**Compact mobile robot base**

**Who needs it**
- Makers of indoor service robots who want a finished drive base under their own equipment.
- They add a body, wire it in and sell the whole under their own name.

**Carrying and moving**
- Payload 30 kg (300 N) on a flat top, its centre of mass within 30 mm of the middle and 150 mm above the top
- 1.5 m/s on level floors; 0.7 m/s² acceleration
- Wheelchair ramps of 1:12 with payload
- Turns on the spot within a 650 mm circle
- Six hours' work at 1 m/s between charges

**Size and mass**
- At most 530 mm long, 500 mm wide, 350 mm high, everything included
- At most 45 kg, so that two people can lift it

**Safety**
- From full speed with payload, stops within 1.5 m on level floor
- Stop functions to performance level d, ISO 13849-1
- Withstands a 200 N blow on the emergency stop and a 600 N frontal contact near the floor
- Battery stays in place in a 10 g crash

**Interfaces**
- 24 V supply, 540 W at most
- Buyers' cables, with plugs up to 25 mm across, pass up through the top
- Controls and status on one side
- Fitters reach the input and output terminals without taking covers off
- Battery exchanged from outside

**Environment**
- Dry indoor floors, hospitals and offices; clean look, quiet running

**Volume and money**
- 500 a year
- Selling price about €9,000
- At most €150,000 for tooling

**Our shop**
- A metalworking shop with a small plastics section
- Moulds must simply open and shut, without moving cores
- Assembly is by hand, in small batches

**Design reasoning**

## What the floor asks

I aim at 40 kg, so 70 kg moves with payload. Rolling resistance at 3% is 21 N. A 1:12 ramp adds 57 N: 78 N in all, or 2.5 N m per 130 mm wheel. Accelerating at 0.7 m/s² takes 49 + 21 = 70 N, or 2.3 N m per wheel.

The floor also bends. With the front castors on a 1:12 ramp and the rear ones on the level, the middle of a 328 mm castor base hangs 164/24 = 6.8 mm above the knee. At a crest the wheels are pushed up as far.

## Where the driven wheels go

| Choice | Taken | Alternative | Why it loses |
|---|---|---|---|
| Drive axle | Midway, four castors at the corners | At the rear castors' line | The front corners would sweep over 800 mm; midway they sweep 568 mm |
| Wheel mounting | Sprung, ±10 mm | Rigid | It hangs 6.8 mm in the air at the foot of a ramp |
| Guidance | Two vertical rods | 100 mm trailing arm, pivot at axle height | Braking one tyre with 70 N shifts its load by 70 × 65/100 = 46 N, nearly half |
| Motor | Direct drive in the hub | Motor and gearbox in line with the axle | Only 74 mm remain between axle end and battery bay |

## Grip without lifting the castors

Each wheel has two springs of 2 mm wire, 1.28 N/mm, pressed from 68 to 38 mm: 77 N together. The unsprung wheel adds some 25 N, so each tyre presses with about 100 N whatever the payload. At a friction of 0.7 the pair holds 140 N. At the ramp's foot it is 0.7 × 2 × 84 = 118 N, still above 78 N.

More preload would grip better but unload the castors. Empty, they keep 392 − 202 = 190 N. With the centre of mass estimated 140 mm up, full braking leaves the rear pair on the floor.

On level floor, with the castors trailing, the worst one carries 52 N of robot, 103 N of payload and 60 N from braking: 215 N against a rating of 245 N.

## Wheel, axle and guides

- **Torque:** 2.5 N m needed, 6.5 N m continuous, 8 N m peak. The tyre slips at about 4.6 N m.
- **Speed:** 250 rpm gives 1.7 m/s.
- **Axle:** 42CrMo4, fixed and hollow for the lead. At full bump, with side grip, it bends by 10.5 N m at the clamp: about 30 MPa.
- **Bearings:** a 6001 and a 6003, 41 mm apart, see some 200 N each, far below their ratings.
- **Clamp:** four M6 at 5 N m press the axle's flats with about 17 kN. That resists some 65 N m of twist against the motor's 8.
- **Guides:** 12 mm hardened rods run in 57 mm ball bushes. The tilting moment of 14 N m puts about 180 N on each end of a bush rated at 657 N.

Rubber stops end the travel both ways.

## Three levels, open where fitters work

The battery lies lengthwise between the wheels, under the middle deck. The heavy 8 mm steel base deck, about 8.4 kg, keeps weight low and takes threads directly. The two upper plates are aluminium, because steel of the same thickness would add some 12 kg and break the 45 kg limit.

Posts join the levels instead of a folded box. The left side and most of the rear stay open above a low sill, so fitters reach the terminals directly. A right-hand panel comes off with four screws. Controls and displays hang under the roof on the left.

A 200 N blow on the stop divides by stiffness: about 44 N on each of the three 126 mm upper posts, and 67 N on the shorter fourth. That one bends by 67 N × 118 mm = 7.9 N m: about 25 MPa at its tapped foot. The 12 mm lower posts are stressed more, by 50 N × 98 mm = 4.9 N m or about 31 MPa, still far below the 190 MPa at which 303 yields.

## What €150,000 of moulds can buy

At 500 a year, moulds pay for the visible shell but not for the frame, which is cut and machined without dedicated forming tools. One skirt mould serves both ends. The rim's light groove would need moving cores, so it is milled afterwards. The covers' lug slots open inward, along the pull.

| Pieces | Material | Process |
|---|---|---|
| Base deck, post arm | S235 | Laser, drill |
| Middle deck, roof, risers, battery door, hangers, panel face | 6061-T6 | Laser; drill or mill where needed |
| Posts | Stainless 303 | Bright bar, tapped |
| Feet, flanges | Stainless 303 | Turn, drill |
| Guide bridges, carriers | 6061-T6 | Mill |
| Hub motor housings, stator hubs, caps, castor bosses, guard spacers | 6061-T6 | Turn; drill, mill or broach where needed |
| Axles; rods | 42CrMo4; hardened shaft steel | Turn, mill, grind; ground shafting, tapped |
| Axle clamps | S355 | Laser, drill |
| Springs; seats | Stainless 304; acetal | Coil; turn |
| Bay, driver bracket, cheeks, side brackets, panel housing | DC01 | Laser, bend |
| Scanner and camera brackets, suspension guards | 5052-H32 | Laser, bend |
| Rim, skirts, covers, side panel | ABS | Mould |
| Board hood | ABS V0 | Mould |
| Battery rails | ABS plate | Cut, mill |
| Tyres | Natural rubber | Mould |
| Stops; battery pads | Rubber; foam | Cut |
| Pane | Acrylic | Laser |
| Boards; insulators | FR4; PET | Etch and place; cut |

Stators, magnet rings, encoders, bearings, bushes, castors, battery, the other electronics, scanner, camera and bumpers are bought.

## Stopping for people

The scanner hangs inside the shell and scans 194 mm above the floor through a front slot. A two-channel safety controller reads scanner, both bumpers, stop button and wheel speed. It makes the driver brake, then drops two contactors in series, whose closed poles short the motors.

With 0.2 s delay and 120 N of braking, 1.7 m/s takes 0.34 + 0.84 = 1.2 m. The scanner's field is then 2.2 m long, because a stop down a ramp takes longer.

## Power and leads

The 24 V, 30 Ah pack holds 720 Wh. Electronics take about 60 W and driving at 1 m/s perhaps 35 W: some 7.5 hours. A 20 Ah pack would give five. Peak draw is 2 × 10 A × 24 V + 60 W = 540 W, or 22.5 A on a 30 A fuse.

Each wheel's 7 mm lead leaves through the axle and bows through a 16 mm slot in the base deck, free to follow the suspension. Other leads pass the decks in grommets. The roof's leads end in one keyed plug and one USB plug.

## Building it and opening it again

1. Screw the castor bosses and lower posts to the base deck. Build the hub motors and suspension units, guards included, on the bench and bolt them on.
2. Fit rails, battery bay, driver and converters.
3. Add the middle deck, upper posts and electronics; wire them.
4. Slide on the covers, screw the skirts on from below and fit the castors.
5. Fit the finished roof, plug it in and close the side.
6. Slide in the battery last, so all wiring is done dead.

The battery comes out first, at the front, after four door screws.

## Check against the brief

- **Size:** met, 520 × 446 × 317.5 mm over both bumpers, stop button, wheel cap and screw caps.
- **Mass:** 40 kg as drawn, 5 kg under the limit; whether the holding brakes and stronger castors fit into that is to be worked out.
- **Payload:** met on level floor, 215 N on the worst castor; missed on uneven floors; to be tested there and on ramps, where one may pass its 245 N.
- **Speed and acceleration:** met, 1.7 m/s and 2.3 N m per wheel.
- **Ramp:** driving met on dry floor; the foot of the ramp needs a friction of 0.46. Standing there without power is missed, for want of holding brakes.
- **Turning circle:** met, 568 mm.
- **Six hours:** about 7.5 estimated without holding brakes, which may draw 720/6 − 95 = 25 W together; to be tested with them. That counts on a new pack: worn to 80%, it gives 576/95 = 6.1 hours and leaves the brakes nothing, so it needs more capacity or earlier replacement.
- **Stopping within 1.5 m:** 1.2 m calculated; to be tested.
- **Performance level d:** to be assessed for the whole circuit.
- **Stop blow, 200 N:** the posts hold by calculation; the button, its panel and the hangers are to be tested.
- **Frontal 600 N:** to be tested on the moulded skirt.
- **Battery at 10 g:** in a frontal crash, 550 N bends the 4 mm door to about 46 MPa and the bay's 2 mm flanges to about 75 MPa, where they yield at some 240 and 140 MPa; met by calculation. Other directions are to be tested.
- **Supply:** 24 V met; 540 W not shown, as the sum reaches it with an estimated 60 W and without holding brakes. The driver must be limited: 8 A per motor can still slip the tyres and leaves 540 − 384 − 60 = 96 W.
- **Buyers' plugs:** met, 32 mm roof opening. Their bodies have no fixing yet: the roof's threads open downward, so a pattern of holes must be agreed with buyers and added.
- **Controls, terminal access, battery exchange:** met; the panel is on the left, the I/O terminals face the rear opening, and the battery has its own front door.
- **Quiet running:** to be tested.
- **Volume, price, tooling:** laid out for 500 a year; money not costed. The moulds' price against €150,000 and the robot's cost against €9,000 are to be worked out before release.

These weak spots remain:

- There is no holding brake. Without power the loaded robot creeps at about 0.2 m/s on a 5° slope, so it must park on the level. Each wheel needs a spring-applied brake that holds over 60 N × 65 mm / 2 = 2 N m; its room and its share of the 540 W are to be worked out.
- From a standstill it climbs an estimated 6 mm edge empty, but only 2 mm loaded. Higher sills need a run-up, so buyers must say which ones they cross before the stronger castors are chosen.
- Going down a 1:12 ramp, only 120 − 57 = 63 N are left to brake. There the computer reads the slope from the inertial unit and keeps to 0.7 m/s, from which the stop takes 0.14 + 0.27 = 0.41 m, inside the slow field of 0.6 m. Should it still run at 1.7 m/s, the stop takes 0.34 + 1.61 = 1.95 m and would outrun a field of 1.6 m. The fast field therefore reaches 2.2 m from the scanner, which sits 0.08 m behind the bumper's face: 0.17 m more than the stop needs. It ends 0.1 m before the scan meets the floor, 194 mm × 12 = 2.3 m past the ramp's foot. Whether that leaves enough margin is to be tested there.
- It sees about 150° ahead and nothing behind, so it reverses only below 0.15 m/s. What stands there is felt only by touch, by the second bumper on the rear skirt. Without the scanner's share the delay is 0.07 s, so down a 1:12 ramp that stop takes 10.5 + 12.5 = 23 mm of the 30 that the bumper gives. From 0.2 m/s it would take 14 + 22 = 36 mm.
- The castors are unsprung; on a twisted floor one may hang free. With the full payload centred, two others then carry about 245 N each, their whole rating, before any braking. Stronger castors must replace them; their load with braking and the payload off centre is to be worked out, and their bosses may have to change. Whether they swivel clear of the skirts is to be checked.
- The open sides keep out neither dust nor fingers until the buyer's body covers them. The rods' ends and the springs could nip one, so a folded guard covers each suspension unit and leaves gaps of 12 mm at most; they are to be tried with a test finger.

The model that follows has neither the holding brakes nor the stronger castors yet. Both hold up its release, and so do the tests of the fast field, the rear bumper and the guards: until all are in and tested, it shouldn't run among people.

design.py (build123d, millimetres) builds the pieces and their assembly, and ends with product, the parts list, where each made piece names the folder of its shop programs. Its other words: bodies: what moves as one, the first standing still; joins: how the copies of a body hold; joints: a tree, each at 0 in the pose drawn; holds_by: the pair that keeps a setting, or hand, or load; stops: copies that meet at the end of a range; rolls: how it runs on the floor; springs: their two ends; cables: drawn only; order: each copy with the way it comes from, and how far; show: about six seconds of the product at work; along: threaded on before the wire is fixed; carries: the load of its use; yearly: how many are made in a year; spec: the ratings, loads, sizes and flows of such a product; drives: what moves each axis; tools: tool points with their payload. Part 1 of 4:

FILE: design.py
"""Compact indoor mobile robot base: two sprung hub motor wheels, four castors, three decks. The front is -x."""

import math

from build123d import *


# Body
SIZE, CORNER = 430, 75
HALF, STRAIGHT = SIZE / 2, SIZE / 2 - CORNER
SEAM, COVER_GAP = 0.6, 1  # between neighbouring pieces, and from the covers to the rim
DRAFT = 0.6  # the mouldings' walls and edges lean by it
LEAN = math.tan(math.radians(DRAFT))
SHUT_OFF, INSIDE_R = math.tan(math.radians(3)), 0.8  # the lean of hidden edges where the moulds' halves slide shut, and the round in their inside corners
BASE_TOP, BASE_T, BASE_INSET = 76, 8, 4.5
DECK_TOP, DECK_T, DECK_INSET = 180, 6, 7
ROOF_TOP, ROOF_T, ROOF_INSET = 317, 8, 11
BASE_Z, DECK_Z, ROOF_Z = BASE_TOP - BASE_T, DECK_TOP - DECK_T, ROOF_TOP - ROOF_T
NOTCH_X, NOTCH_Y, CHEEK_T = 105, 138, 2  # wheel notch, and the cheeks that line it
NOTCH_EDGE, CHEEK_END = NOTCH_X + CHEEK_T + SEAM, NOTCH_Y + 5
WELL_X, WELL_Y = 66, 121  # its deeper middle, for the carrier
LEAD_D, LEAD_SLOT_X, LEAD_SLOT_Y = 7, 8, 72  # the motor lead and its way
ROOF_HOLE, ROOF_HOLE_AT = 32, (-120, -45)
ROOF_THREAD, ROOF_DRILL = 5.7, 6.6  # blind M3 holes from below

# Threads: pitch, and the hole that a screw passes
PITCH = {2.5: 0.45, 3: 0.5, 4: 0.7, 6: 1, 8: 1.25}
CLEAR = {2.5: 2.9, 3: 3.4, 4: 4.5, 6: 6.6}
SINK = 2.24  # head of ISO 10642, in diameters
WASHER = (12, 6.4, 1.6)  # ISO 7089 M6
CLINCH = {2.5: (4.2, 6.3, 1.5), 3: (4.2, 6.3, 1.5), 4: (5.4, 7.9, 2)}  # self-clinching nuts: hole, body, height

# Posts and their caps
LOWER_POST_D, LOWER_POST_AT = 12, (149, 182)
UPPER_POST_D, UPPER_POST_AT, OFFSET_POST_AT = 15, (145, 153), (100, 172)  # the rear right post stands forward of its roof screw
POST_ARM_W, POST_ARM_T = 20, 8  # it joins the two
POST_THREAD, POST_DRILL, POST_SEAT, POST_PLAY = 16, 19, 1, 0.15
FOOT_D, FOOT_T = 21, 4
FLANGE_D, FLANGE_T, OFFSET_FLANGE_T, FLANGE_PCD = 34, 4, 12, 25
HEAD_HOLE = 11  # the flange's screw head lies in the deck
CAP_D, CAP_T, CAP_SEAT_D, CAP_SUNK_DECK, CAP_SUNK_ROOF = 22, 5, 22.3, 3.5, 4.5
CAP_PIN_D, CAP_PIN_PCD, CAP_PIN_DEEP = 1.5, 17, 1.5
EDGE = 0.5  # chamfer of turned pieces
LOWER_POST_L = DECK_Z - BASE_TOP - FOOT_T + POST_SEAT
UPPER_POST_L = ROOF_Z - DECK_TOP - FLANGE_T + POST_SEAT
OFFSET_POST_L = ROOF_Z - POST_ARM_T - DECK_TOP - OFFSET_FLANGE_T + POST_SEAT

# Roof rim
RIM_Z, RIM_SHOULDER, RIM_CROWN, RIM_WALL, RIM_LEDGE, RIM_LEDGE_T = 298, 312, 1.5, 2.5, 24, 3
LIGHT_Z, LIGHT_H, LIGHT_DEEP, LIGHT_BACK, LIGHT_RIB = 304, 4, 3, 1.5, 0.5
LIGHT_LEAD_X, LIGHT_LEAD_Z, LIGHT_LEAD_D, LIGHT_LEADS_APART = 2, 305, 1.6, 4
RIM_SCREW_INSET, RIM_SCREW_AT = 19, 75
CATCH_W, CATCH_DEEP, CATCH_T, CATCH_Y, CATCH_Z, CATCH_HOLES, CATCH_HOLE_D, CATCH_HOLE_Z = 26, 15, 2.2, 72, 289, 14, 2.3, 292.5
CATCH_AT = ((0, -CATCH_Y), (180, -CATCH_Y), (180, CATCH_Y))  # one for the rear service panel; two more back the front cover

# Covers and skirts
WALL, BEVEL = 3.5, 1
SKIRT_Z, SILL_Z, SILL_TOP, SKIRT_ROUND = 38, 57, 84, 8
COVER_TOP = RIM_Z - COVER_GAP
SKIRT_WALL, SKIRT_FLOOR, SKIRT_RIB, SKIRT_RIB_Y = 3, 13, 2, 58
LEDGE, LEDGE_END = 26, 112  # the covers' ledges slide under the base deck, and the skirts' bosses hold them there
LEDGE_Z = BASE_Z - WALL
SKIRT_BOSS_D, SKIRT_BOSS_BORE, SKIRT_SPIGOT_D, SKIRT_CORE_D, SCREW_RIB = 13, 8.6, 8, 3, 4.4  # the cored holes are drilled out to the deck's pattern
COVER_FOOT, COVER_FOOT_Y, COVER_FOOT_Z = (2, 12), 128, 55  # a tab that reaches behind the skirt's wall, and takes the gate
GLOW_H, GLOW_DEEP, GLOW_X, GLOW_Y = 6, 6, 131, 125  # corner lights
AIR_SLOT_H, AIR_MOUTH = 3, (70, 116)
OPENING_R, TIP_R = 8, 5
REAR_OPENING_Y, SIDE_OPENING_X = 66, 165
SLOT_Z, SLOT_H, SLOT_Y = 179, 50, 128
CUT_BACK_Y, CUT_BACK_TOP = 174, 238
CORNER_SLOT_Y = 200  # the scanner looks ahead through the slot, and sideways past a pillar at each corner
ARCH_R, SIDE_RIB, SIDE_RIB_Z = 72, (2, 5), (160, 240, 290)  # the side panel's arch over the right wheel, and its ribs
SIDE_BRACKET, SIDE_BRACKET_X, SIDE_BRACKET_SCREW, SIDE_SCREW_Z = (22, 26, 30), 126, (19, 5.5), 22  # width, foot, height
COVER_SCREW_INSET, COVER_SCREW_X, COVER_SCREW_Y, COVER_SCREW_SEAT = 15, 122, (22, 95), 61
LUG, LUG_WALL, LUG_INSET, LUG_AT = (11.5, 8.5, 18), 2.5, 15, {1: (80, 125), -1: (-125, 125)}  # under the middle deck, at the rear and at the front
LUG_NUT, LUG_POCKET = (4, 7, 3.2), (7.4, 3.6)  # ISO 4032 M4, and the pocket that it slides into
CHEEK_SCREW_X, CHEEK_SCREW_Z, CHEEK_PILOT, PILOT_DEEP, SKIRT_HOLE = 116, (43, 52), 1.7, 7.5, (135, 50)
BUMPER_DEEP, BUMPER_H, BUMPER_Z, BUMPER_LEAD_Y = 45, 17, 48, 76  # it switches within 10 and gives 30 more
BUMPER_SCREW_Y, BUMPER_THREAD = 110, 6  # either skirt has the holes for it
BUMPER_NOSE_R, BUMPER_SLANT, BUMPER_TAIL, BUMPER_END = 30, 40, 3, 188  # it runs out into both corners

# Hub motor; its z runs outward along the axle from the middle of the tyre
WHEEL_D, TYRE_W, TYRE_R, TYRE_CROWN, WHEEL_Y = 130, 48, 13, 2.5, 189
AXLE_Z = WHEEL_D / 2
HUB_COVER_D, HUB_COVER_T, HUB_PCD = 98, 3, 76
HUB_CAP_D, HUB_CAP_TOP, HUB_RING_D, HUB_RING_H = 58, 33, 66, 0.6
HUB_MARK_D, HUB_MARK_W, HUB_MARK_DEEP, HUB_STEP_AT, HUB_STEP_DEEP = 22, 1, 0.4, 17, 1.2
HUB_SCREWS, HUB_DIMPLE_PCD, HUB_DIMPLE_TURNS, HUB_DIMPLE_DEEP = 6, 80, (225, 270), 0.8
CUP_D, CUP_BORE, CUP_STEP_D, CUP_PCD, CUP_BEVEL = 115, 104, 98, 109.5, 7
CUP_RIM, CUP_SHOULDER, CUP_FLOOR, CUP_BACK, CUP_BOSS_TOP = -29, 12, 15, 20, 27
CUP_THREAD, CUP_DRILL, BOSS_D, CUP_EYE = 7, 9, 40, 22
MOTOR_COVER_T, SPIGOT_H, INNER_BOSS_D, MOTOR_COVER_END = 3, 2, 42, -35
OUTER_BEARING, OUTER_BEARING_Z = (12, 28, 8, 17.1), 16  # 6001: bore, outside, width, inner ring
INNER_BEARING, INNER_BEARING_Z = (17, 35, 10, 22.8), -26  # 6003
SHIM, END_PLAY = (18, 12.1, 1), 0.05  # DIN 988 12 x 18, chosen in steps of 0.1 to leave 0.1 of end play at most
AXLE_SHOULDER = OUTER_BEARING_Z - SHIM[2] - END_PLAY  # it stops the wheel inward, and the collar stops it outward
SEAL_D, SEAL_W = 30, 7  # DIN 3760 A 17 x 30 x 7
JOURNAL_PLAY, RACE_FIT, HUB_FIT, BOND_PLAY, SPIGOT_PLAY = 0.01, 0.02, 0.04, 0.04, 0.05  # standing journals g6, turning seats N7, hub bore H7
AXLE_END, AXLE_TIP, AXLE_SEAT_D, AXLE_COLLAR_D, AXLE_COLLAR_TOP = -65, 25, 17, 22, -2
AXLE_NOSE_D, AXLE_FLATS, AXLE_FLAT_L, AXLE_CONE_L = 16, 14, 28, 2  # the flats lie under the seal's track, and a cone leads the lip up to it
AXLE_BORE, AXLE_BORE_END, AXLE_PORT_D, AXLE_PORT_Z, PHASE_D = 8, -5, 8.5, -10, 2.1  # for three cores of 1.5 mm2 and the sensor wires
KEY_W, KEY_L, KEY_SUNK, KEY_Z, KEYWAY_TO = 5, 12, 3, 6, 10.8  # DIN 6885 A 5 x 5 x 12
STATOR_D, STATOR_BORE, STACK, STACK_Z, END_TURN, SLOTS = 94, 56, 30, -19, 3, 18
YOKE, TOOTH_W, TOOTH_TIP, SLOT_MOUTH, COIL_W = 4, 6, 2, 2, (10.2, 14.2)
MAGNET_BORE, MAGNET_T, MAGNET_L, POLES = 95, 2, 32, 20
STATOR_HUB_END, STATOR_HUB_POCKET, STATOR_LIP_D, STATOR_LIP_T = -9, 48, 60, 2
HALL_BODY, HALL_AT, HALL_SUNK, HALL_PITCH, HALL_TURNS = (4, 1.5, 3), STATOR_D / 2 - 0.95, 4, 1.27, (-60, 0, 60)  # TO-92S switches in three slot mouths, facing the magnets
HALL_R, HALL_ANGLE, BOARD_T, HALL_PADS_R, HALL_PADS_TURN = (23.5, 48.5), 136, 1.6, 25.4, -38  # the lead's pads lie inside the coils
INSULATOR_R, INSULATOR_T = (30, 44), 1
ENCODER, ENCODER_SPIGOT, ENCODER_BORE = (10, 2), (4.9, 8), 5  # its head stands on the axle's tip, and passes the outer bearing with it
ENCODER_MAGNET, ENCODER_SEAT_D, ENCODER_GAP = (6, 2.5), 6.1, 1  # it lies flush in the floor of the hub cap
HUB_CAP_FLOOR = AXLE_TIP + ENCODER[1] + ENCODER_GAP
HALL_Z = STACK_Z - END_TURN - INSULATOR_T

# Suspension; its origin lies on the floor between the two rods, and its y runs inboard
ROD_Y, ROD_X, ROD_D, TRAVEL = 138, 45, 12, 10  # shafting h6
ROD_Z, ROD_TOP, ROD_THREAD, ROD_DRILL = 38, 141, 14, 17
BRIDGE_Z, BRIDGE_L, BRIDGE_W, BRIDGE_T, BRIDGE_H, BRIDGE_R = 88, 124, 28, 18, 38, 4
TOWER, TOWER_R, RIB_L, RIB_CHAMFER = 26, 8, 44, 7
RIB_SCREW_X, RIB_THREAD, RIB_DRILL, SET_SCREW_Z = 9, 8, 10, 9
END_POCKET, END_POCKET_Y, CORNER_HOLE, CORNER_HOLE_Z = (5, 11, 2), 7, (3, 4), 5  # in the bridge's ends, and in its outer corners
BRIDGE_FOOT_L, BRIDGE_FOOT_END, BRIDGE_ROOT_R = 64, 58, 9
BRIDGE_SCREW_X, BRIDGE_SCREW_Y, RISER_L, RISER_W = 21, (26, 50), 22, 40
BUSH_D, BUSH_L, BUSH_LIP, BUSH_EYE = 21, 57, 2, 13.5  # long linear ball bush 12 x 21 x 57 in an H7 seat, under a lip
CARRIER_Z, CARRIER_L, CARRIER_T, CARRIER_R, SADDLE_L, SADDLE_GAP = 32, 120, 16, 8, 48, 0.5
CHANNEL_W, CLAMP_T, CLAMP_HOLES = AXLE_NOSE_D + 0.1, 10, (32, 14)  # its screws are tightened to 5 N m
RELIEF_L, RELIEF_END, RELIEF_DEEP, RELIEF_R = 52, 16, 6, 6  # the clamp rises into the bridge
# Each tyre presses with 101 N, about half the empty weight for both: they slip before their braking lifts the rear castors, up to a friction of 0.8
SPRING_D, SPRING_WIRE, SPRING_COILS, SPRING_FREE = 27, 2, 7, 68  # 1.3 N/mm: 38 N as fitted, and still 26 N at full droop
SEAT_D, SEAT_T, SEAT_NOSE_D, SEAT_NOSE, SEAT_BORE = 28, 2, 22, 2, 12.4
STOP_D, STOP_BORE, STOP_T = 20, 11.6, 5  # the rubber grips the rod
SPRING_Z = CARRIER_Z + CARRIER_T + SEAT_T
SPRING_L = BRIDGE_Z - SPRING_Z
SADDLE_H = AXLE_Z + AXLE_FLATS / 2 - SADDLE_GAP - CARRIER_Z
CHANNEL_Z = AXLE_Z - AXLE_FLATS / 2 - CARRIER_Z
GUARD_TOP, GUARD_HEM, GUARD_LEG, GUARD_TAB = 160, 120, 40, (42, 78)  # the rods' caps rise to 156; the tabs start so far from the middle and end over the deck
GUARD_PLAY, GUARD_SPACER_D = 0.4, 8  # the play keeps its outer side off the turning motor screws

# Hooded castors
CASTOR_AT, CASTOR_D, CASTOR_W, CASTOR_TREAD, CASTOR_H, CASTOR_TRAIL = (164, 142), 40, 32, 19, 49, 16
CASTOR_TURNS = (-90, -90, 180, 180)  # the way in which each trails
CASTOR_HOOD_R, CASTOR_HOOD_AT, CASTOR_ARCH, CASTOR_DISH_D, CASTOR_AXLE = 22, (1, 4), 3, 29, 6  # from the axle
CASTOR_STEM, CASTOR_STEM_L, CASTOR_COLLAR, CASTOR_PIN, CASTOR_PIN_L, CASTOR_CROWN_D = 8, 15, 3, 7, 8, 20  # M8 x 15
CASTOR_BOSS_D, CASTOR_PCD, CASTOR_THREAD, CASTOR_DRILL = 35, 23, 10, 12

# Lower deck
SHEET_T = 2  # bent brackets; the inner radius is one thickness
DOOR_T = 4
BAY_FRONT, BAY_REAR, BAY_W, BAY_H, BAY_FOOT = DOOR_T - HALF, 154, 100, 92, 17
BAY_FLANGE_Y, BAY_FLANGE_Z, BAY_HOLE_D, BAY_HOLE_AT = 70, (86, 158), 8, (29, 99)
BAY_SCREW_X, BAY_SCREW_Y = (-190, -110, 100, 140), 61
BAY_GROMMET, BAY_GROMMET_X = (20, 15, 25), 141  # hole, bore, flange
HATCH_Y, HATCH_Z, DOOR_SCREW_Y, DOOR_SCREW_Z = 72, 83, 62, (96, 148)  # the battery slides in and out at the front
BATTERY, BATTERY_X, GROOVE = (340, 90, 77), -38, (16, 6)
RAIL_T, RAIL_Y, RAIL_RAMP, HEEL_TOP = 15, (-34, 22), (12, 4), 105  # off centre, so that the pack goes in one way only; their heels stop it
RAIL_SCREW_X, RAIL_HEAD_D, RAIL_HEAD_DEEP = (-185, -30, 120), 8, 9  # M4, their heads 5 under the running face
RAIL_PIN, RAIL_PIN_X, RAIL_PIN_PLAY, RAIL_SLOT_L = (5, 16), (-165, 100), 0.05, 7  # ISO 2338 m6 in H7 holes of the deck; the front one stands in a slot, as the plastic grows
FOAM, PAD_SQUEEZE, PAD_APART, DOOR_PAD_Z = (76, 15, 4), 0.3, 200, (98, 151)  # the roof's pads are faced with slick film; the door squeezes its own to 3
BATTERY_Z = BASE_TOP + BAY_H - SHEET_T - FOAM[2] + PAD_SQUEEZE - BATTERY[2]
RAIL_H = BATTERY_Z + GROOVE[1] - BASE_TOP
PLUG, PLUG_NOSE, PLUG_EAR_T, PLUG_SCREWS, PLUG_Z = (24, 50, 18), (14, 28, 10), 3.5, 60, 116
POLE_D, POLE_Y, POLE_OUT = 4, 8, 12  # the plug's two power pins, which the pack's sunk sockets take
SIGNAL_D, SIGNAL_GRID, SIGNAL_OUT = 1.5, (4, 3), 7  # its data pair and interlock pair are shorter, so that they meet last and part first
SOCKET_DEEP = 15  # the pack meets the heels with 2 to spare at the plug's body and 3 at its nose
BRACKET_X, BRACKET_T, BRACKET_H, BRACKET_FOOT, BRACKET_SCREW = 158, 3, 88, 45, (33, 40)
RAIL_END = BRACKET_X - 2
TAB_Y, TAB_H, TAB_HOLE, TAB_HOLE_Z = (-44, -22), 20, 5, 13  # turned up from the bracket's foot
LIP_L, LIP_Z, LIP_SCREW_X, LIP_SCREW_Z = 22, 85, 146, (96, 128)  # the bracket laps over the bay's left wall
DRIVER, DRIVER_PLATE_T, DRIVER_HOLES, DRIVER_Z = (76, 82, 15), 3, (66, 68), 123
DRIVER_SOCKETS = ((-35, -21, 14, 26, 16), (-35, -17, 1, 12, 12), (-35, -20, -14, -3, 8), (-35, -25, -28, -17, 9), (-15, -1, 16, 27, 11))  # edges and height
DRIVER_SHIELD, DRIVER_SHIELD_H = ((-17, -8), (12, -8), (12, 3), (23, 7), (23, 38), (-17, 38)), 2  # raised cover of the power stage
DRIVER_BOSSES = ((9, 29, 11, 6), (22, -12, 13, 2))  # place, diameter and height
DRIVER_LAMP, DRIVER_LAMP_AT = (6, 6), ((6, 0), (-18, -23))
TIE_OFF, TIE_X, LEAD_Z, CHARGE_LEAD_Z = 7, (50, -70), 154, 122  # the motor leads and the charge lead are tied to the bay
DECK_TIES = ((80, 0), (-40, 0))  # under the base deck, for the rear bumper's lead
EAR, EAR_T = 8, 2  # mounting ears of the bought units
CONVERTER, CONVERTER_AT = (102, 54, 21), ((-150, -102), (137, -102))
BMS, BMS_AT = (100, 56, 18), (140, 103)
SMALL_GROMMET, SMALL_GROMMET_AT = (14, 9, 16), ((62, -78), (-62, -78), (-130, 104))  # hole, bore, flange
CHARGE_D, CHARGE_AT = 16, (100, 130)  # GX16 socket

# Middle deck
HOOD_L, HOOD_W, HOOD_H, HOOD_T, HOOD_PAD = 210, 83, 20, 2, (6, 5, 0.6)  # cover of the control board, and the pads on its lower front corners
HOOD_BOSS_D, HOOD_RIB, HOOD_PILOT, HOOD_STEP, HOOD_SCREW_X, HOOD_SCREW_Y = 6.5, 1.5, 2.4, 11, 97, (10, 60)  # it is screwed from under the deck
BOARD, BOARD_AT, BOARD_HOLES, BOARD_SPACER = (180, 56), (0, -154), (86, 46), 5  # its sockets' mouths lie at the hood's open edge
SOCKET_X = {"supply": 76, "rear light": 58, "status": -14, "roof light": -30, "usb": -46, "front light": -62}
IO, IO_AT, IO_HOLES, IO_CAPS = (44, 172, 26), (174, 16), (54, 156), (10, 22)
FUSES, FUSES_AT, STUD_X, STUD_Y, STUD_H = (130, 34, 18), (121, 30), 7, 54, 5.5
COMPUTER, COMPUTER_AT = (120, 120, 50), (-80, 20)
IMU, IMU_AT = (30, 30, 14), (0, 0)
ADAPTER, ADAPTER_AT = (24, 44, 16), (72, 32)
SAFETY, SAFETY_AT = (88, 75, 45), (-62, 155)
CONTACTOR, CONTACTOR_AT = (58, 45, 57), ((14, 155), (60, 155))
RESISTOR, RESISTOR_AT = (16, 28, 14), (-9, 96)
USB_SHELL, USB_GRIP, USB_PINCH = (12, 4.5, 12), (16, 8, 28), 0.04  # USB-A plug, and the pinch of its socket's springs
GROMMET, GROMMET_AT = (30, 24, 37), ((66, -84), (-66, -84), (-130, 104), (23, 90), (122, 122))
SCANNER, SCANNER_H, SCANNER_HOOD, SCANNER_HOLES = (60, 60, 40), 86, (52, 46), 44  # its beam lies 62 from its base
SCANNER_X, SCANNER_TOP, SCANNER_NOTCH_W = -180, 256, 58  # it hangs head down inside the shell, in a notch of the deck, and scans 194 above the floor
SCANNER_PLATE_W, SCANNER_PLATE_BACK, SCANNER_PLATE_NOSE, SCANNER_PLATE_STEP = 96, 36, -28, 10
SCANNER_FOOT_X, SCANNER_FOOT_Y, SCANNER_FOOT_SCREW = 2, 32, ((8, 22), 40)
CAMERA, CAMERA_X, CAMERA_Z, CAMERA_HOLES = (90, 25, 25), -184, 274, 45
CAMERA_BRACKET, CAMERA_BRACKET_SCREW = (60, 34, 47), (22, 20)

# Status panel; u runs along x and v up, from the point (0, PANEL_Y, PANEL_Z) of its face
PANEL_Y, PANEL_Z, PANEL_U, PANEL_V, FACE_T = -208, 257, (-158, 116), (-39, 40), 2
HOUSING_TOP, HOUSING_ROOF, HOUSING_FLOOR = 40, 38, 79
HOUSING_NOTCH = (28, 41)  # clears the post
HANGER_U, HANGER_DEEP, ACCESS_D = (-120, -30, 70), 28, 8
HANGER = (30, 20, ROOF_Z - PANEL_Z - HOUSING_TOP)  # wide enough for a palm's blow on the stop button
CORNER_SCREWS = ((-152, 30), (106, 29))
SMALL_SCREWS = ((-152, -31.5), (108, -31.5), (-104, 31.5), (46, 0), (92, 0))
ROCKER_AT, ROCKER_RIM, ROCKER_CUT, ROCKER_TILT = ((-135, 11), (-104, 11)), (31, 25, 2.2), (28.5, 22), 8
BEZEL, BEZEL_AT, BEZEL_R, BEZEL_LINES = (110, 55, FACE_T), (-25, -1.5), 3, (-12, -10, 12)  # one pane, flush with the face
SCREEN, SCREEN_AT, STATUS, STATUS_AT = (56, 41), (-45, -1.5), (34, 15, 4), (9, -19.5)  # both displays lie behind the pane
SCREEN_HOLES, STANDOFF_D, STANDOFF_L = (48, 56), 4.2, 6
HOUSING_WINDOWS = ((-148, -91, -5, 26.5), (51, 87, -21, 21),  # for the rockers, the USB sockets and both displays
                   *[(u - size[0] / 2 - 1, u + size[0] / 2 + 1, v - size[1] / 2 - 1, v + size[1] / 2 + 1) for size, (u, v) in ((SCREEN, SCREEN_AT), (STATUS, STATUS_AT))])
STOP_AT, STOP_THREAD, STOP_HOLE, STOP_COLLAR, STOP_PROUD, STOP_HEAD, STOP_RISE, STOP_TRAVEL = (19, 3), 16, 16.2, 19, 4, 17, 16, 4
RESET_AT, PILOT_D, PILOT_HOLE, PILOT_HEAD = (19, 19.5), 6, 6.2, 7.5
USB_AT, USB_FRAME, USB_SCREWS = ((58.5, 0), (79.5, 0)), (12, 18), 30
USB_HUB, USB_HUB_U, USB_HUB_DEEP = (24, 36, 38), 100, (16, 30)
ROOF_SOCKET, ROOF_SOCKET_U, ROOF_SOCKET_SCREW = (48, 22, 13), 10, (18, 16)  # on the housing's floor, at its open edge
ROOF_PLUG, ROOF_PLUG_NOSE, LATCH_W, LATCH_AT = (44, 20, 11), (40, 10, 8), 8, 5
ENTRY_D, ENTRY_DEEP = 6, 3  # mouths of the bought units' terminals

UP = (Align.CENTER, Align.CENTER, Align.MIN)
DOWN = (Align.CENTER, Align.CENTER, Align.MAX)
QUADRANTS = ((1, -1), (-1, -1), (1, 1), (-1, 1))
ABOVE, BELOW, REAR, FRONT, LEFT, RIGHT = (0, 0, 1), (0, 0, -1), (1, 0, 0), (-1, 0, 0), (0, -1, 0), (0, 1, 0)


def corners(x, y):
    return [(sx * x, sy * y) for sx, sy in QUADRANTS]


def grid(size, at=(0, 0)):
    return [(at[0] + x, at[1] + y) for x, y in corners(size[0] / 2, size[1] / 2)]


def circle_of(pcd, count, start=0, at=(0, 0)):
    turns = [math.radians(start + 360 * k / count) for k in range(count)]
    return [(at[0] + pcd / 2 * math.cos(t), at[1] + pcd / 2 * math.sin(t)) for t in turns]


def diagonal(inset):
    """The point in the middle of the rounded corner, so far inside the shell."""
    reach = STRAIGHT + (CORNER - inset) * math.cos(math.radians(45))
    return (reach, reach)


def ears(size, at=(0, 0), turned=False):
    """Holes in the ears of a bought unit; they lie at its ends along x, or along y if it is turned."""
    along, across = size[0] + EAR, size[1] - 14
    return grid((across, along) if turned else (along, across), at)


def facing(way, **spots):
    """Named places on a unit's face; their z points out of it."""
    return {name: Plane(spot, x_dir=REAR if way[2] else ABOVE, z_dir=way).location for name, spot in spots.items()}


def along(way, face, z, **spots):
    """Places in a row at the height z, on the upright face that lies so far from the unit's middle."""
    return facing(way, **{name: (way[0] * face, at, z) if way[0] else (at, way[1] * face, z) for name, at in spots.items()})


# Terminals and sockets of the bought units
BMS_TERMINALS = facing(ABOVE, **{name: (*spot, BMS[2]) for name, spot in dict(
    pack_plus=(-5, -5), pack_minus=(7, -5), data=(1, 10), plus=(-25, 19), minus=(-11, 19), driver=(31, -5), charge=(-30, -7), usb=(-42, 12)).items()})
DRIVER_TERMINALS = {**along(REAR, DRIVER[0] / 2, 10, minus=-8, plus=4, right=15, right_brake=25), **along(REAR, DRIVER[0] / 2, 4.5, speed=-2, stop=10, bus=20),
                    **along(FRONT, DRIVER[0] / 2, 10, left=15, left_brake=25)}  # the brake leads are doubled on the motors' terminals, and the speed lead on their Hall lines
CONVERTER_TERMINALS = along(FRONT, CONVERTER[0] / 2 + EAR, 9, a=7, b=-7)
FUSE_TERMINALS = along(FRONT, FUSES[1] / 2, 10, board=-58, five=-48, twelve=-38, rocker=-26, safety=31, drive=54)
CONTACTOR_TERMINALS = {**along(LEFT, CONTACTOR[0] / 2, 14, main=6, precharge=-6), **along(LEFT, CONTACTOR[0] / 2, 30, brake=14),
                       **along(RIGHT, CONTACTOR[0] / 2, 14, link=0), **along(RIGHT, CONTACTOR[0] / 2, 38, coil=-12)}
SAFETY_TERMINALS = {**along(LEFT, SAFETY[1] / 2, 10, precharge=36, supply=24, bumper=-38), **along(LEFT, SAFETY[1] / 2, 22, driver=12, rear_bumper=-38), **along(LEFT, SAFETY[1] / 2, 30, speed=-2),
                    **along(LEFT, SAFETY[1] / 2, 38, roof=36, status=26, scanner=-38), **along(RIGHT, SAFETY[1] / 2, 38, first=36), **along(RIGHT, SAFETY[1] / 2, 28, second=36)}
RESISTOR_TERMINALS = {**along(FRONT, RESISTOR[0] / 2, 9, a=6), **along(REAR, RESISTOR[0] / 2, 9, b=6)}
ADAPTER_TERMINALS = {**along(FRONT, ADAPTER[1] / 2, 10, usb=0), **along(RIGHT, ADAPTER[0] / 2, 12.5, bus=0)}
IMU_LEAD, IO_LEAD, COMPUTER_INLET = along(REAR, IMU[1] / 2, 7, usb=-4), along(RIGHT, IO[1] / 2, 10, usb=0), along(LEFT, COMPUTER[0] / 2, 16, supply=28)
COMPUTER_PORTS = along(REAR, COMPUTER[1] / 2, 26, scanner=-50, board=-38, hub=-26, imu=-2, adapter=12, io=24, bms=36)
SCANNER_TERMINALS = {**along(LEFT, SCANNER[1] / 2, 16, safe=0), **along(RIGHT, SCANNER[1] / 2, 16, usb=0)}
HUB_PORT = along(RIGHT, USB_HUB[1] / 2, -15, computer=-5)

# Hole patterns that the decks share with what they carry
UPPER_POSTS = [spot for spot in corners(*UPPER_POST_AT) if spot != UPPER_POST_AT]
POST_ARM = Vector(UPPER_POST_AT) - Vector(OFFSET_POST_AT)
COVER_SCREWS = [(COVER_SCREW_X, HALF - COVER_SCREW_INSET), *[(HALF - COVER_SCREW_INSET, y) for y in COVER_SCREW_Y]]
ALL_COVER_SCREWS = [p for spot in COVER_SCREWS for p in corners(*spot)]
RIM_SCREWS = [(HALF - RIM_SCREW_INSET, RIM_SCREW_AT), diagonal(RIM_SCREW_INSET), (RIM_SCREW_AT, HALF - RIM_SCREW_INSET)]
ALL_RIM_SCREWS = [p for spot in RIM_SCREWS for p in corners(*spot)]
LUGS = [(end * (HALF - LUG_INSET), y) for end, spots in LUG_AT.items() for y in spots]
SIDE_BRACKET_HOLES = [(SIDE_BRACKET_SCREW[0], side * SIDE_BRACKET_SCREW[1]) for side in (-1, 1)]
SIDE_BRACKET_SCREWS = [(side * SIDE_BRACKET_X + across, HALF - WALL - deep) for side in (-1, 1) for deep, across in SIDE_BRACKET_HOLES]
SIDE_SCREWS = [(side * SIDE_BRACKET_X, deck + SIDE_SCREW_Z) for deck in (BASE_TOP, DECK_TOP) for side in (-1, 1)]
BUMPER_SCREWS = [(-HALF, side * BUMPER_SCREW_Y, BUMPER_Z) for side in (-1, 1)]
DOOR_SCREWS = [(side * DOOR_SCREW_Y, z) for side in (-1, 1) for z in DOOR_SCREW_Z]
HALL_PLACES = [Rot(0, 0, turn) * Pos(0, HALL_AT) for turn in HALL_TURNS]
HUB_DIMPLES = [circle_of(HUB_DIMPLE_PCD, 1, turn)[0] for turn in HUB_DIMPLE_TURNS]
RIB_SCREWS = [(side * RIB_SCREW_X, 0) for side in (-1, 1)]
CORNER_HOLES = [(Vector(side * (BRIDGE_L / 2 - BRIDGE_R), BRIDGE_R - BRIDGE_W / 2, CORNER_HOLE_Z) + way * BRIDGE_R, way) for side in (-1, 1) for way in [Vector(side, -1).normalized()]]
CASTOR_SCREWS = [p for at in corners(*CASTOR_AT) for p in circle_of(CASTOR_PCD, 3, 0, at)]
BRIDGE_HOLES = [(side * BRIDGE_SCREW_X, y) for side in (-1, 1) for y in BRIDGE_SCREW_Y]
BRIDGE_SCREWS = [(x, side * (ROD_Y - y)) for side in (-1, 1) for x, y in BRIDGE_HOLES]
BAY_SCREWS = [(x, side * BAY_SCREW_Y) for x in BAY_SCREW_X for side in (-1, 1)]
RAIL_SCREWS = [(x, y) for y in RAIL_Y for x in RAIL_SCREW_X]
RAIL_PINS = [(x, y) for y in RAIL_Y for x in RAIL_PIN_X]
BRACKET_SCREWS = [(BRACKET_X + BRACKET_SCREW[0], side * BRACKET_SCREW[1]) for side in (-1, 1)]
SIGNAL_PINS = grid(SIGNAL_GRID)
BRACKET_TAPS = [*grid(DRIVER_HOLES, (0, DRIVER_Z)), *[(side * PLUG_SCREWS / 2, PLUG_Z) for side in (-1, 1)]]
LOWER_UNIT_SCREWS = [*ears(CONVERTER, CONVERTER_AT[0]), *ears(CONVERTER, CONVERTER_AT[1]), *ears(BMS, BMS_AT)]
RESISTOR_HOLES = [(0, side * (RESISTOR[1] + EAR) / 2) for side in (-1, 1)]
UPPER_UNIT_SCREWS = [*grid(IO_HOLES, IO_AT), *ears(FUSES, FUSES_AT, True), *ears(COMPUTER, COMPUTER_AT, True), *ears(IMU, IMU_AT, True), *ears(ADAPTER, ADAPTER_AT, True),
                     *ears(SAFETY, SAFETY_AT), *[p for at in CONTACTOR_AT for p in ears(CONTACTOR, at, True)], *[(RESISTOR_AT[0] + x, RESISTOR_AT[1] + y) for x, y in RESISTOR_HOLES]]
FLANGE_SCREWS = [p for at in UPPER_POSTS for p in circle_of(FLANGE_PCD, 4, 0, at)]
OFFSET_FLANGE_SCREWS = circle_of(FLANGE_PCD, 4, 0, OFFSET_POST_AT)
HOOD_Y = DECK_INSET - HALF
HOOD_HOLES = [(side * HOOD_SCREW_X, y) for side in (-1, 1) for y in HOOD_SCREW_Y]
HOOD_SCREWS = [(x, HOOD_Y + y) for x, y in HOOD_HOLES]
BOARD_MOUNTS = [(x * BOARD_HOLES[0], y * BOARD_HOLES[1] / 2) for x in (-1, 0, 1) for y in (-1, 1)]
BOARD_SCREWS = [(BOARD_AT[0] + x, BOARD_AT[1] + y) for x, y in BOARD_MOUNTS]
SCANNER_PLATE_HOLES = [(x, side * SCANNER_FOOT_SCREW[1]) for x in SCANNER_FOOT_SCREW[0] for side in (-1, 1)]
SCANNER_SCREWS = grid((SCANNER_HOLES, SCANNER_HOLES))
ROOF_SOCKET_HOLES = [(side * ROOF_SOCKET_SCREW[0], -ROOF_SOCKET_SCREW[1]) for side in (-1, 1)]
CAMERA_BRACKET_HOLES = [(CAMERA_BRACKET_SCREW[0], side * CAMERA_BRACKET_SCREW[1]) for side in (-1, 1)]
HANGERS = [(u, PANEL_Y + FACE_T + HANGER_DEEP) for u in HANGER_U]
USB_HOLES = [(u, v + side * USB_SCREWS / 2) for u, v in USB_AT for side in (-1, 1)]
BASE_TAPS = {3: LOWER_UNIT_SCREWS + SIDE_BRACKET_SCREWS, 4: ALL_COVER_SCREWS + BAY_SCREWS + BRACKET_SCREWS + RAIL_SCREWS, 6: BRIDGE_SCREWS}
DECK_TAPS = UPPER_UNIT_SCREWS + SIDE_BRACKET_SCREWS + FLANGE_SCREWS + OFFSET_FLANGE_SCREWS + BOARD_SCREWS + [(SCANNER_X + x, y) for x, y in SCANNER_PLATE_HOLES]
CHEEK_PILOTS = [*[(CHEEK_SCREW_X, z) for z in CHEEK_SCREW_Z], SKIRT_HOLE]
CATCH_INSET = ROOF_INSET - SEAM - RIM_WALL
CATCH_PLACES = [Rot(0, 0, turn) * Pos(HALF - CATCH_INSET, y, CATCH_Z) for turn, y in CATCH_AT]
RIM_CROSS_HOLES = [*[(place * Pos(0, side * CATCH_HOLES / 2, CATCH_HOLE_Z - CATCH_Z) * Rot(0, 90, 0), CATCH_HOLE_D) for place in CATCH_PLACES for side in (-1, 1)],
                   *[(Pos(LIGHT_LEAD_X + side * LIGHT_LEADS_APART / 2, LIGHT_DEEP - HALF, LIGHT_LEAD_Z) * Rot(90, 0, 0), LIGHT_LEAD_D) for side in (-1, 1)]]
ROOF_TAPS = ALL_RIM_SCREWS + HANGERS + [(CAMERA_X + x, y) for x, y in CAMERA_BRACKET_HOLES]


def outline(inset=0, mode=Mode.ADD):
    """The body's plan, so far inside the shell."""
    return RectangleRounded(SIZE - 2 * inset, SIZE - 2 * inset, CORNER - inset, mode=mode)


def window(u0, u1, v0, v1, radius=0, mode=Mode.ADD):
    """A rectangle between its edges."""
    with Locations(((u0 + u1) / 2, (v0 + v1) / 2)):
        if radius:
            RectangleRounded(abs(u1 - u0), abs(v1 - v0), radius, mode=mode)
        else:
            Rectangle(abs(u1 - u0), abs(v1 - v0), mode=mode)


def block(x0, x1, y0, y1, z0, z1, mode=Mode.ADD):
    """A box between its faces."""
    with Locations(((x0 + x1) / 2, (y0 + y1) / 2, (z0 + z1) / 2)):
        Box(abs(x1 - x0), abs(y1 - y0), abs(z1 - z0), mode=mode)


def rounds(spots, d, z0, z1, mode=Mode.ADD):
    """Upright cylinders at the spots."""
    with Locations(*[(x, y, min(z0, z1)) for x, y in spots]):
        Cylinder(d / 2, abs(z1 - z0), align=UP, mode=mode)


def drafted(sketch, amount, mode=Mode.ADD):
    """Extrudes the sketch from its plane, either way, with sides that lean in by the draft."""
    with BuildPart() as prism:
        extrude(sketch.sketch_local, amount=abs(amount), dir=ABOVE, taper=DRAFT)
        if amount < 0:
            mirror(about=Plane.XY, mode=Mode.REPLACE)
    add(sketch.workplanes[0].location * prism.part, mode=mode)


def holes(spots, d, z0, z1):
    rounds(spots, d, z0, z1, Mode.SUBTRACT)


def tapped(spots, d, mouth, way, thread, drill):
    """Blind tapped holes that go from z = mouth up (way = 1) or down."""
    holes(spots, d, mouth, mouth + way * thread)
    holes(spots, d - PITCH[d], mouth, mouth + way * drill)


def countersink(spots, d, top):
    with Locations(*[(x, y, top) for x, y in spots]):
        Cone(0, SINK * d / 2, SINK * d / 2, align=DOWN, mode=Mode.SUBTRACT)


def cross_holes(spots, way, d, deep):
    """Holes that go so deep into the face that looks that way, from the points (x, y, z) on it."""
    with Locations(*[Plane(spot, z_dir=way).location for spot in spots]):
        Cylinder(d / 2, deep, align=DOWN, mode=Mode.SUBTRACT)


def entries(terminals):
    with Locations(*terminals.values()):
        Cylinder(ENTRY_D / 2, ENTRY_DEEP, align=DOWN, mode=Mode.SUBTRACT)


def usb_ports(ports):
    with Locations(*ports.values()):
        Box(USB_SHELL[0] + 0.5, USB_SHELL[1] - USB_PINCH, USB_SHELL[2] + 0.5, align=DOWN, mode=Mode.SUBTRACT)


def half_section(*points):
    """The sketch of a turned piece, from (diameter, z)."""
    with BuildSketch(Plane.XZ) as sketch:
        with BuildLine():
            Polyline(*[(d / 2, z) for d, z in points], close=True)
        make_face()
    return sketch.sketch


def rims(part, *circles):
    """The circular edges about z with these (diameter, z)."""
    return [e for e in part.edges().filter_by(GeomType.CIRCLE) for d, z in circles
            if abs(2 * e.radius - d) < 0.001 and (e.arc_center - Vector(0, 0, z)).length < 0.001]


def nearest(shapes, *points):
    return [shapes.sort_by_distance(Vector(*p))[0] for p in points]


def round_the_corner(section, start_y, end_x, rounded=()):
    """A section of (inset, z), led along the shell from start_y on the +x side, round the corner, to end_x on the +y side; rounded lists (corner, radius)."""
    points = [(HALF - inset, z) for inset, z in section]
    with BuildPart() as run:
        with BuildSketch(Plane.XZ.offset(-start_y)) as profile:
            with BuildLine():
                Polyline(*points, close=True)
            make_face()
            for corner, radius in rounded:
                fillet(nearest(profile.vertices(), points[corner]), radius)
        with BuildLine():
            Line((HALF, start_y), (HALF, STRAIGHT))
            CenterArc((STRAIGHT, STRAIGHT), CORNER, 0, 90)
            Line((STRAIGHT, HALF), (end_x, HALF))
        sweep()
    return run.part


def bent_strip(plane, points, thickness):
    """The section of a bent sheet along its middle line; each corner has an inner radius of one thickness."""
    with BuildSketch(plane) as sketch:
        with BuildLine():
            FilletPolyline(*points, radius=1.5 * thickness)
            offset(amount=thickness / 2, kind=Kind.INTERSECTION)
        make_face()
        for end, before in ((points[0], points[1]), (points[-1], points[-2])):  # square ends
            way = (Vector(end) - Vector(before)).normalized()
            with Locations(Vector(end) + way * thickness):
                Rectangle(2 * thickness, 2 * thickness, mode=Mode.SUBTRACT)
    return sketch.sketch


# Decks and posts

def make_base_deck():
    with BuildPart() as deck:
        with BuildSketch() as plan:
            outline(BASE_INSET)
            for side in (-1, 1):
                window(-NOTCH_EDGE, NOTCH_EDGE, side * NOTCH_Y, side * SIZE, 4, Mode.SUBTRACT)
                window(-WELL_X, WELL_X, side * WELL_Y, side * SIZE, 4, Mode.SUBTRACT)
                window(-LEAD_SLOT_X, LEAD_SLOT_X, side * LEAD_SLOT_Y, side * SIZE, 6, Mode.SUBTRACT)
            fillet(nearest(plan.vertices(), *corners(NOTCH_EDGE, HALF), *corners(WELL_X, NOTCH_Y), *corners(LEAD_SLOT_X, WELL_Y)), 2)
        extrude(amount=BASE_T)
        holes(corners(*LOWER_POST_AT), CLEAR[6], 0, BASE_T)
        holes(SMALL_GROMMET_AT, SMALL_GROMMET[0], 0, BASE_T)
        holes(RAIL_PINS, RAIL_PIN[0], 0, BASE_T)
        holes(CASTOR_SCREWS, CLEAR[4], 0, BASE_T)
        countersink(CASTOR_SCREWS, 4, BASE_T)
        for d, spots in BASE_TAPS.items():
            holes(spots, d, 0, BASE_T)
    return deck.part


def make_middle_deck():
    with BuildPart() as deck:
        with BuildSketch() as plan:
            outline(DECK_INSET)
            with Locations((SCANNER_X - SCANNER_NOTCH_W / 2, 0)):
                SlotOverall(2 * SCANNER_NOTCH_W, SCANNER_NOTCH_W, mode=Mode.SUBTRACT)
            fillet(nearest(plan.vertices(), *[(DECK_INSET - HALF, side * SCANNER_NOTCH_W / 2) for side in (-1, 1)]), 3)
        extrude(amount=DECK_T)
        holes(GROMMET_AT, GROMMET[0], 0, DECK_T)
        holes([*UPPER_POSTS, OFFSET_POST_AT], HEAD_HOLE, 0, DECK_T)
        holes(HOOD_SCREWS, CLEAR[3], 0, DECK_T)
        holes(corners(*LOWER_POST_AT), CLEAR[6], 0, DECK_T)
        holes(corners(*LOWER_POST_AT), CAP_SEAT_D, DECK_T - CAP_SUNK_DECK, DECK_T)
        holes(LUGS, CLEAR[4], 0, DECK_T)
        holes(DECK_TAPS, 3, 0, DECK_T)
    return deck.part


def make_roof_plate():
    with BuildPart() as roof:
        with BuildSketch():
            outline(ROOF_INSET)
        extrude(amount=ROOF_T)
        holes([ROOF_HOLE_AT], ROOF_HOLE, 0, ROOF_T)
        holes(corners(*UPPER_POST_AT), CLEAR[6], 0, ROOF_T)
        holes(corners(*UPPER_POST_AT), CAP_SEAT_D, ROOF_T - CAP_SUNK_ROOF, ROOF_T)
        tapped(ROOF_TAPS, 3, 0, 1, ROOF_THREAD, ROOF_DRILL)
    return roof.part


def pillar(d, length, thread, drill):
    """A round bar, tapped M6 at both ends."""
    with BuildPart() as bar:
        Cylinder(d / 2, length, align=UP)
        chamfer(bar.edges().filter_by(GeomType.CIRCLE), EDGE)
        tapped([(0, 0)], 6, 0, 1, thread, drill)
        tapped([(0, 0)], 6, length, -1, thread, drill)
    return bar.part


def make_lower_post():
    return pillar(LOWER_POST_D, LOWER_POST_L, POST_THREAD, POST_DRILL)


def make_upper_post():
    return pillar(UPPER_POST_D, UPPER_POST_L, POST_THREAD, POST_DRILL)


def make_offset_post():
    return pillar(UPPER_POST_D, OFFSET_POST_L, POST_THREAD, POST_DRILL)


def make_post_arm():
    with BuildPart() as arm:
        with BuildSketch():
            with Locations((POST_ARM.length / 2, 0)):
                SlotCenterToCenter(POST_ARM.length, POST_ARM_W)
        extrude(amount=POST_ARM_T)
        holes([(0, 0)], CLEAR[6], 0, POST_ARM_T)
        countersink([(0, 0)], 6, POST_ARM_T)
        holes([(POST_ARM.length, 0)], 6, 0, POST_ARM_T)
    return arm.part


def make_post_foot():
    with BuildPart() as foot:
        Cylinder(FOOT_D / 2, FOOT_T, align=UP)
        chamfer(rims(foot, (FOOT_D, FOOT_T)), 2 * EDGE)
        holes([(0, 0)], CLEAR[6], 0, FOOT_T)
        holes([(0, 0)], LOWER_POST_D + POST_PLAY, FOOT_T - POST_SEAT, FOOT_T)
    return foot.part


def make_post_flange(height=FLANGE_T):
    with BuildPart() as flange:
        Cylinder(FLANGE_D / 2, height, align=UP)
        chamfer(rims(flange, (FLANGE_D, height)), 2 * EDGE)
        holes([(0, 0)], CLEAR[6], 0, height)
        holes([(0, 0)], UPPER_POST_D + POST_PLAY, height - POST_SEAT, height)
        holes(circle_of(FLANGE_PCD, 4), CLEAR[3], 0, height)
    return flange.part


def make_offset_flange():
    return make_post_flange(OFFSET_FLANGE_T)


def make_screw_cap():
    with BuildPart() as cap:
        Cylinder(CAP_D / 2, CAP_T, align=UP)
        chamfer(cap.edges().filter_by(GeomType.CIRCLE), EDGE)
        holes([(0, 0)], CLEAR[6], 0, CAP_T)
        countersink([(0, 0)], 6, CAP_T)
        holes(circle_of(CAP_PIN_PCD, 2), CAP_PIN_D, CAP_T - CAP_PIN_DEEP, CAP_T)
    return cap.part


def make_castor_boss():
    height = BASE_Z - CASTOR_H
    with BuildPart() as boss:
        Cylinder(CASTOR_BOSS_D / 2, height, align=UP)
        chamfer(boss.edges().filter_by(GeomType.CIRCLE), EDGE)
        holes([(0, 0)], CASTOR_STEM, 0, height)
        tapped(circle_of(CASTOR_PCD, 3), 4, height, -1, CASTOR_THREAD, CASTOR_DRILL)
    return boss.part

# Rim, covers and skirts; their origin is the robot's

def rim_moulding():
    """One ring, hollow from below: the lower lip, the band for the light's groove, the bevelled crown and the ledge under the roof plate."""
    w, seat, ledge = RIM_WALL, ROOF_INSET - SEAM, ROOF_Z - RIM_LEDGE_T
    back, inner, lean = LIGHT_DEEP + LIGHT_BACK, seat - w, ROOF_T * LEAN
    outside = [(0, RIM_Z), (2 * lean, RIM_SHOULDER), (seat - RIM_CROWN, ROOF_TOP), (seat - lean, ROOF_TOP), (seat, ROOF_Z), (RIM_LEDGE, ROOF_Z)]
    hollow = [(RIM_LEDGE, ledge), (inner, ledge), (inner - lean, RIM_SHOULDER + RIM_CROWN), (back + 2 * lean, RIM_SHOULDER), (back, LIGHT_Z - w), (w + lean, LIGHT_Z - w), (w, RIM_Z)]
    with BuildPart() as ring:
        add(round_the_corner(outside + hollow, 0, 0, [(corner, INSIDE_R) for corner in (4, 8, 9, 11)]))
        mirror(about=Plane.XZ)
        mirror(about=Plane.YZ)
    with BuildPart() as rim:
        for place, (turn, _) in zip(CATCH_PLACES, CATCH_AT):  # a face between two ribs; at the front they reach out to the cover
            with BuildSketch(Plane(place).offset(ledge - CATCH_Z), mode=Mode.PRIVATE) as face:
                window(-CATCH_T, 0, -CATCH_W / 2, CATCH_W / 2)
            drafted(face, CATCH_Z - ledge)
            top, out = (RIM_SHOULDER + 2, CATCH_INSET - WALL - SEAM) if turn else (ledge, 0)
            with BuildSketch(Plane(place).offset(top - CATCH_Z), mode=Mode.PRIVATE) as ribs:
                for side in (-1, 1):
                    window(-CATCH_DEEP, out, side * CATCH_W / 2, side * (CATCH_W / 2 - CATCH_T))
            drafted(ribs, CATCH_Z - top)
        with BuildSketch(Plane.XY.offset(ROOF_Z)):  # the ribs end under the roof plate
            outline(seat)
        extrude(amount=ROOF_T, mode=Mode.SUBTRACT)
        add(ring.part)
    return rim.part


def make_roof_rim():
    with BuildPart() as rim:
        add(rim_moulding())
        with BuildSketch(Plane.XY.offset(LIGHT_Z)):
            outline(-1)
            outline(LIGHT_DEEP, Mode.SUBTRACT)
        extrude(amount=LIGHT_H, mode=Mode.SUBTRACT)
        holes(ALL_RIM_SCREWS, CLEAR[3], ROOF_Z - RIM_LEDGE_T, ROOF_Z)
        for place, d in RIM_CROSS_HOLES:  # in the catches, and for the light's lead
            with Locations(place * Pos(0, 0, 1)):
                Cylinder(d / 2, RIM_WALL + 2, align=DOWN, mode=Mode.SUBTRACT)
    return rim.part


def cover_plan(inset, end=NOTCH_X):
    """The plan of the front cover, so far inside the shell; its sides open by the draft."""
    across = lambda x: STRAIGHT + (CORNER - inset) * math.hypot(1, LEAN) + (STRAIGHT - x) * LEAN
    with BuildSketch(mode=Mode.PRIVATE) as plan:
        Polygon(*[(-x, side * across(x)) for x, side in ((end, -1), (end, 1), (HALF - inset, 1), (HALF - inset, -1))], align=None)
        fillet(plan.vertices().group_by(Axis.X)[0], CORNER - inset)
    return plan.sketch


def cover_wall():
    """The wall of a cover at the front, round two corners, with a sill on the left; it leaves its mould toward -x."""
    rise = (HALF - NOTCH_X) * LEAN
    with BuildPart() as wall:
        with BuildSketch(Plane.XY.offset(SILL_Z)):
            add(cover_plan(0))
            add(cover_plan(WALL, 0), mode=Mode.SUBTRACT)
            window(-STRAIGHT, 0, 0, SIZE, mode=Mode.SUBTRACT)
        extrude(amount=RIM_Z - SILL_Z)
        with BuildSketch(Plane.XZ):
            Polygon((-HALF, SILL_Z + rise), (-NOTCH_X, SILL_Z), (-NOTCH_X, COVER_TOP + rise / 2), (-HALF, COVER_TOP - rise / 2), align=None)
        extrude(amount=SIZE, both=True, mode=Mode.INTERSECT)
        with BuildSketch(Plane.YZ.offset(-HALF), mode=Mode.PRIVATE) as notch:  # for the corner light
            window(-SIZE, -GLOW_Y, 0, SILL_Z + GLOW_H + (HALF - GLOW_X) * LEAN)
        drafted(notch, HALF - GLOW_X, Mode.SUBTRACT)
    return wall.part


def fitted_out(wall, lugs):
    """The wall with its edges bevelled, its ledge and its lugs."""
    outside = lambda p: math.hypot(max(0, -p.X - STRAIGHT), max(0, abs(p.Y) - STRAIGHT)) > CORNER - 0.01
    (lug_w, lug_h, lug_l), root, screw = LUG, WALL - HALF, COVER_SCREW_INSET - HALF
    with BuildPart() as cover:
        add(wall)
        fillet(nearest(cover.edges().filter_by(lambda e: e.length < 2 * WALL), (-NOTCH_X, WALL / 2 - HALF, SILL_TOP)), TIP_R)
        skin = [e for face in cover.faces() if all(outside(v.center()) for v in face.vertices()) for e in face.edges()]
        chamfer([e for e in skin if skin.count(e) == 1 and LEDGE_Z < (e @ 0.5).Z < COVER_TOP - 2 and not e.is_closed], BEVEL)
        with BuildPart() as ledge:
            with BuildSketch(Plane.XY.offset(LEDGE_Z)):
                add(cover_plan(WALL / 2, LEDGE_END))
                add(cover_plan(LEDGE, 0), mode=Mode.SUBTRACT)
                window(-STRAIGHT - WALL, 0, 0, SIZE, mode=Mode.SUBTRACT)
                fork = SKIRT_SPIGOT_D / 2 + 0.25
                for x, y in [*[(screw, side * y) for y in COVER_SCREW_Y for side in (-1, 1)], (-COVER_SCREW_X, screw)]:
                    with Locations((x, y)):
                        Circle(fork, mode=Mode.SUBTRACT)
                    Polygon((x, y - fork), (x + LEDGE, y - fork - 1), (x + LEDGE, y + fork + 1), (x, y + fork), align=None, mode=Mode.SUBTRACT)
            extrude(amount=WALL)
            with BuildSketch(Plane.XZ):
                slim = lambda x: (x - root) * LEAN
                Polygon(*[(x, LEDGE_Z + slim(x)) for x in (-HALF, -NOTCH_X)], *[(x, BASE_Z - slim(x)) for x in (-NOTCH_X, -HALF)], align=None)
            extrude(amount=SIZE, both=True, mode=Mode.INTERSECT)
        on_the_wall = lambda p: abs(math.hypot(max(0, -p.X - STRAIGHT), max(0, abs(p.Y) - STRAIGHT)) - CORNER + WALL) < EDGE
        fillet([e for e in cover.edges() if e.length > 2 * WALL and all(on_the_wall(e @ u) and LEDGE_Z - 0.1 < (e @ u).Z < BASE_Z + 0.1 for u in (0, 0.5, 1))], INSIDE_R)
        block(root, root + COVER_FOOT[0], COVER_FOOT_Y - COVER_FOOT[1] / 2, COVER_FOOT_Y + COVER_FOOT[1] / 2, COVER_FOOT_Z, LEDGE_Z + 1)
        with BuildSketch(Plane.YZ.offset(root), mode=Mode.PRIVATE) as blocks:
            with Locations(*[(y, DECK_Z - lug_h / 2) for y in lugs]):
                Rectangle(lug_w, lug_h)
        drafted(blocks, lug_l)
        with BuildSketch(Plane.YZ.offset(root + lug_l), mode=Mode.PRIVATE) as pockets:  # for the nuts, open to the inside
            with Locations(*[(y, DECK_Z - LUG_WALL - LUG_POCKET[1] / 2) for y in lugs]):
                Rectangle(LUG_POCKET[0] + lug_l * LEAN, LUG_POCKET[1] + 2 * lug_l * LEAN)
        drafted(pockets, -lug_l, Mode.SUBTRACT)
        with BuildSketch(Plane.XY.offset(DECK_Z)):
            for y in lugs:
                with Locations((LUG_INSET - HALF, y)):
                    Circle(CLEAR[4] / 2)
                    Polygon((0, -CLEAR[4] / 2), (lug_l, -CLEAR[4] / 2 - 0.5), (lug_l, CLEAR[4] / 2 + 0.5), (0, CLEAR[4] / 2), align=None)
        extrude(amount=-lug_h, mode=Mode.SUBTRACT)
    return cover.part


def make_rear_cover():
    with BuildPart() as wall:
        add(cover_wall())
        with BuildSketch(Plane.YZ.offset(-HALF), mode=Mode.PRIVATE) as opening:
            window(-SIZE, REAR_OPENING_Y, SILL_TOP - SEAM, ROOF_TOP)
            with Locations((0, SLOT_Z + SLOT_H / 2)):
                SlotOverall(2 * SLOT_Y, SLOT_H)
            fillet(nearest(opening.sketch_local.vertices(), *[(REAR_OPENING_Y, z) for z in (SILL_TOP, SLOT_Z, SLOT_Z + SLOT_H)]), OPENING_R)
        drafted(opening, HALF - NOTCH_X + 1, Mode.SUBTRACT)
        with BuildSketch(Plane.YZ.offset(-HALF)):
            window(-STRAIGHT, AIR_MOUTH[1], 0, SILL_Z + AIR_SLOT_H)
            window(*AIR_MOUTH, 0, SILL_Z + GLOW_H, AIR_SLOT_H)
        extrude(amount=WALL, mode=Mode.SUBTRACT)
    with BuildPart() as cover:
        add(mirror(fitted_out(wall.part, LUG_AT[1]), about=Plane.YZ, mode=Mode.PRIVATE))
    return cover.part


def side_opening(wider=0):
    """The front cover's opening over its sill, seen from the left."""
    with BuildSketch(Plane.XZ, mode=Mode.PRIVATE) as opening:
        corner = (-SIDE_OPENING_X - wider, SILL_TOP + SEAM / 2)
        Polygon(corner, (0, corner[1] + corner[0] * LEAN), (0, SIZE), (corner[0], SIZE), align=None)
        fillet(nearest(opening.vertices(), corner), OPENING_R)
    return opening.sketch


def make_front_cover():
    slot = (SLOT_Z, SLOT_Z + SLOT_H)
    with BuildPart() as wall:
        add(cover_wall())
        extrude(side_opening(), amount=SIZE, dir=LEFT, mode=Mode.SUBTRACT)
        with BuildSketch(Plane.YZ.offset(-HALF), mode=Mode.PRIVATE) as corner_slots:
            window(-SIZE, -CUT_BACK_Y, SLOT_Z, CUT_BACK_TOP, OPENING_R)
            window(CUT_BACK_Y, CORNER_SLOT_Y, *slot, OPENING_R)
        drafted(corner_slots, CORNER, Mode.SUBTRACT)
        with BuildSketch(Plane.YZ.offset(-HALF)) as openings:  # for scanner, battery, camera, charge socket and cooling air
            window(-SLOT_Y, SLOT_Y, *slot, OPENING_R)
            window(-HATCH_Y, HATCH_Y, HATCH_Z, slot[1], 3)
            fillet(nearest(openings.vertices(), (-HATCH_Y, SLOT_Z), (HATCH_Y, SLOT_Z)), 3)
            with Locations((0, CAMERA_Z)):
                SlotOverall(CAMERA[0] + 4, CAMERA[1] + 2)
            with Locations(CHARGE_AT):
                Circle(CHARGE_D / 2 + 0.2)
            window(-STRAIGHT, AIR_MOUTH[1], 0, SILL_Z + AIR_SLOT_H)
        extrude(amount=WALL, mode=Mode.SUBTRACT)
    with BuildPart() as cover:
        add(fitted_out(wall.part, LUG_AT[-1]))
    return cover.part
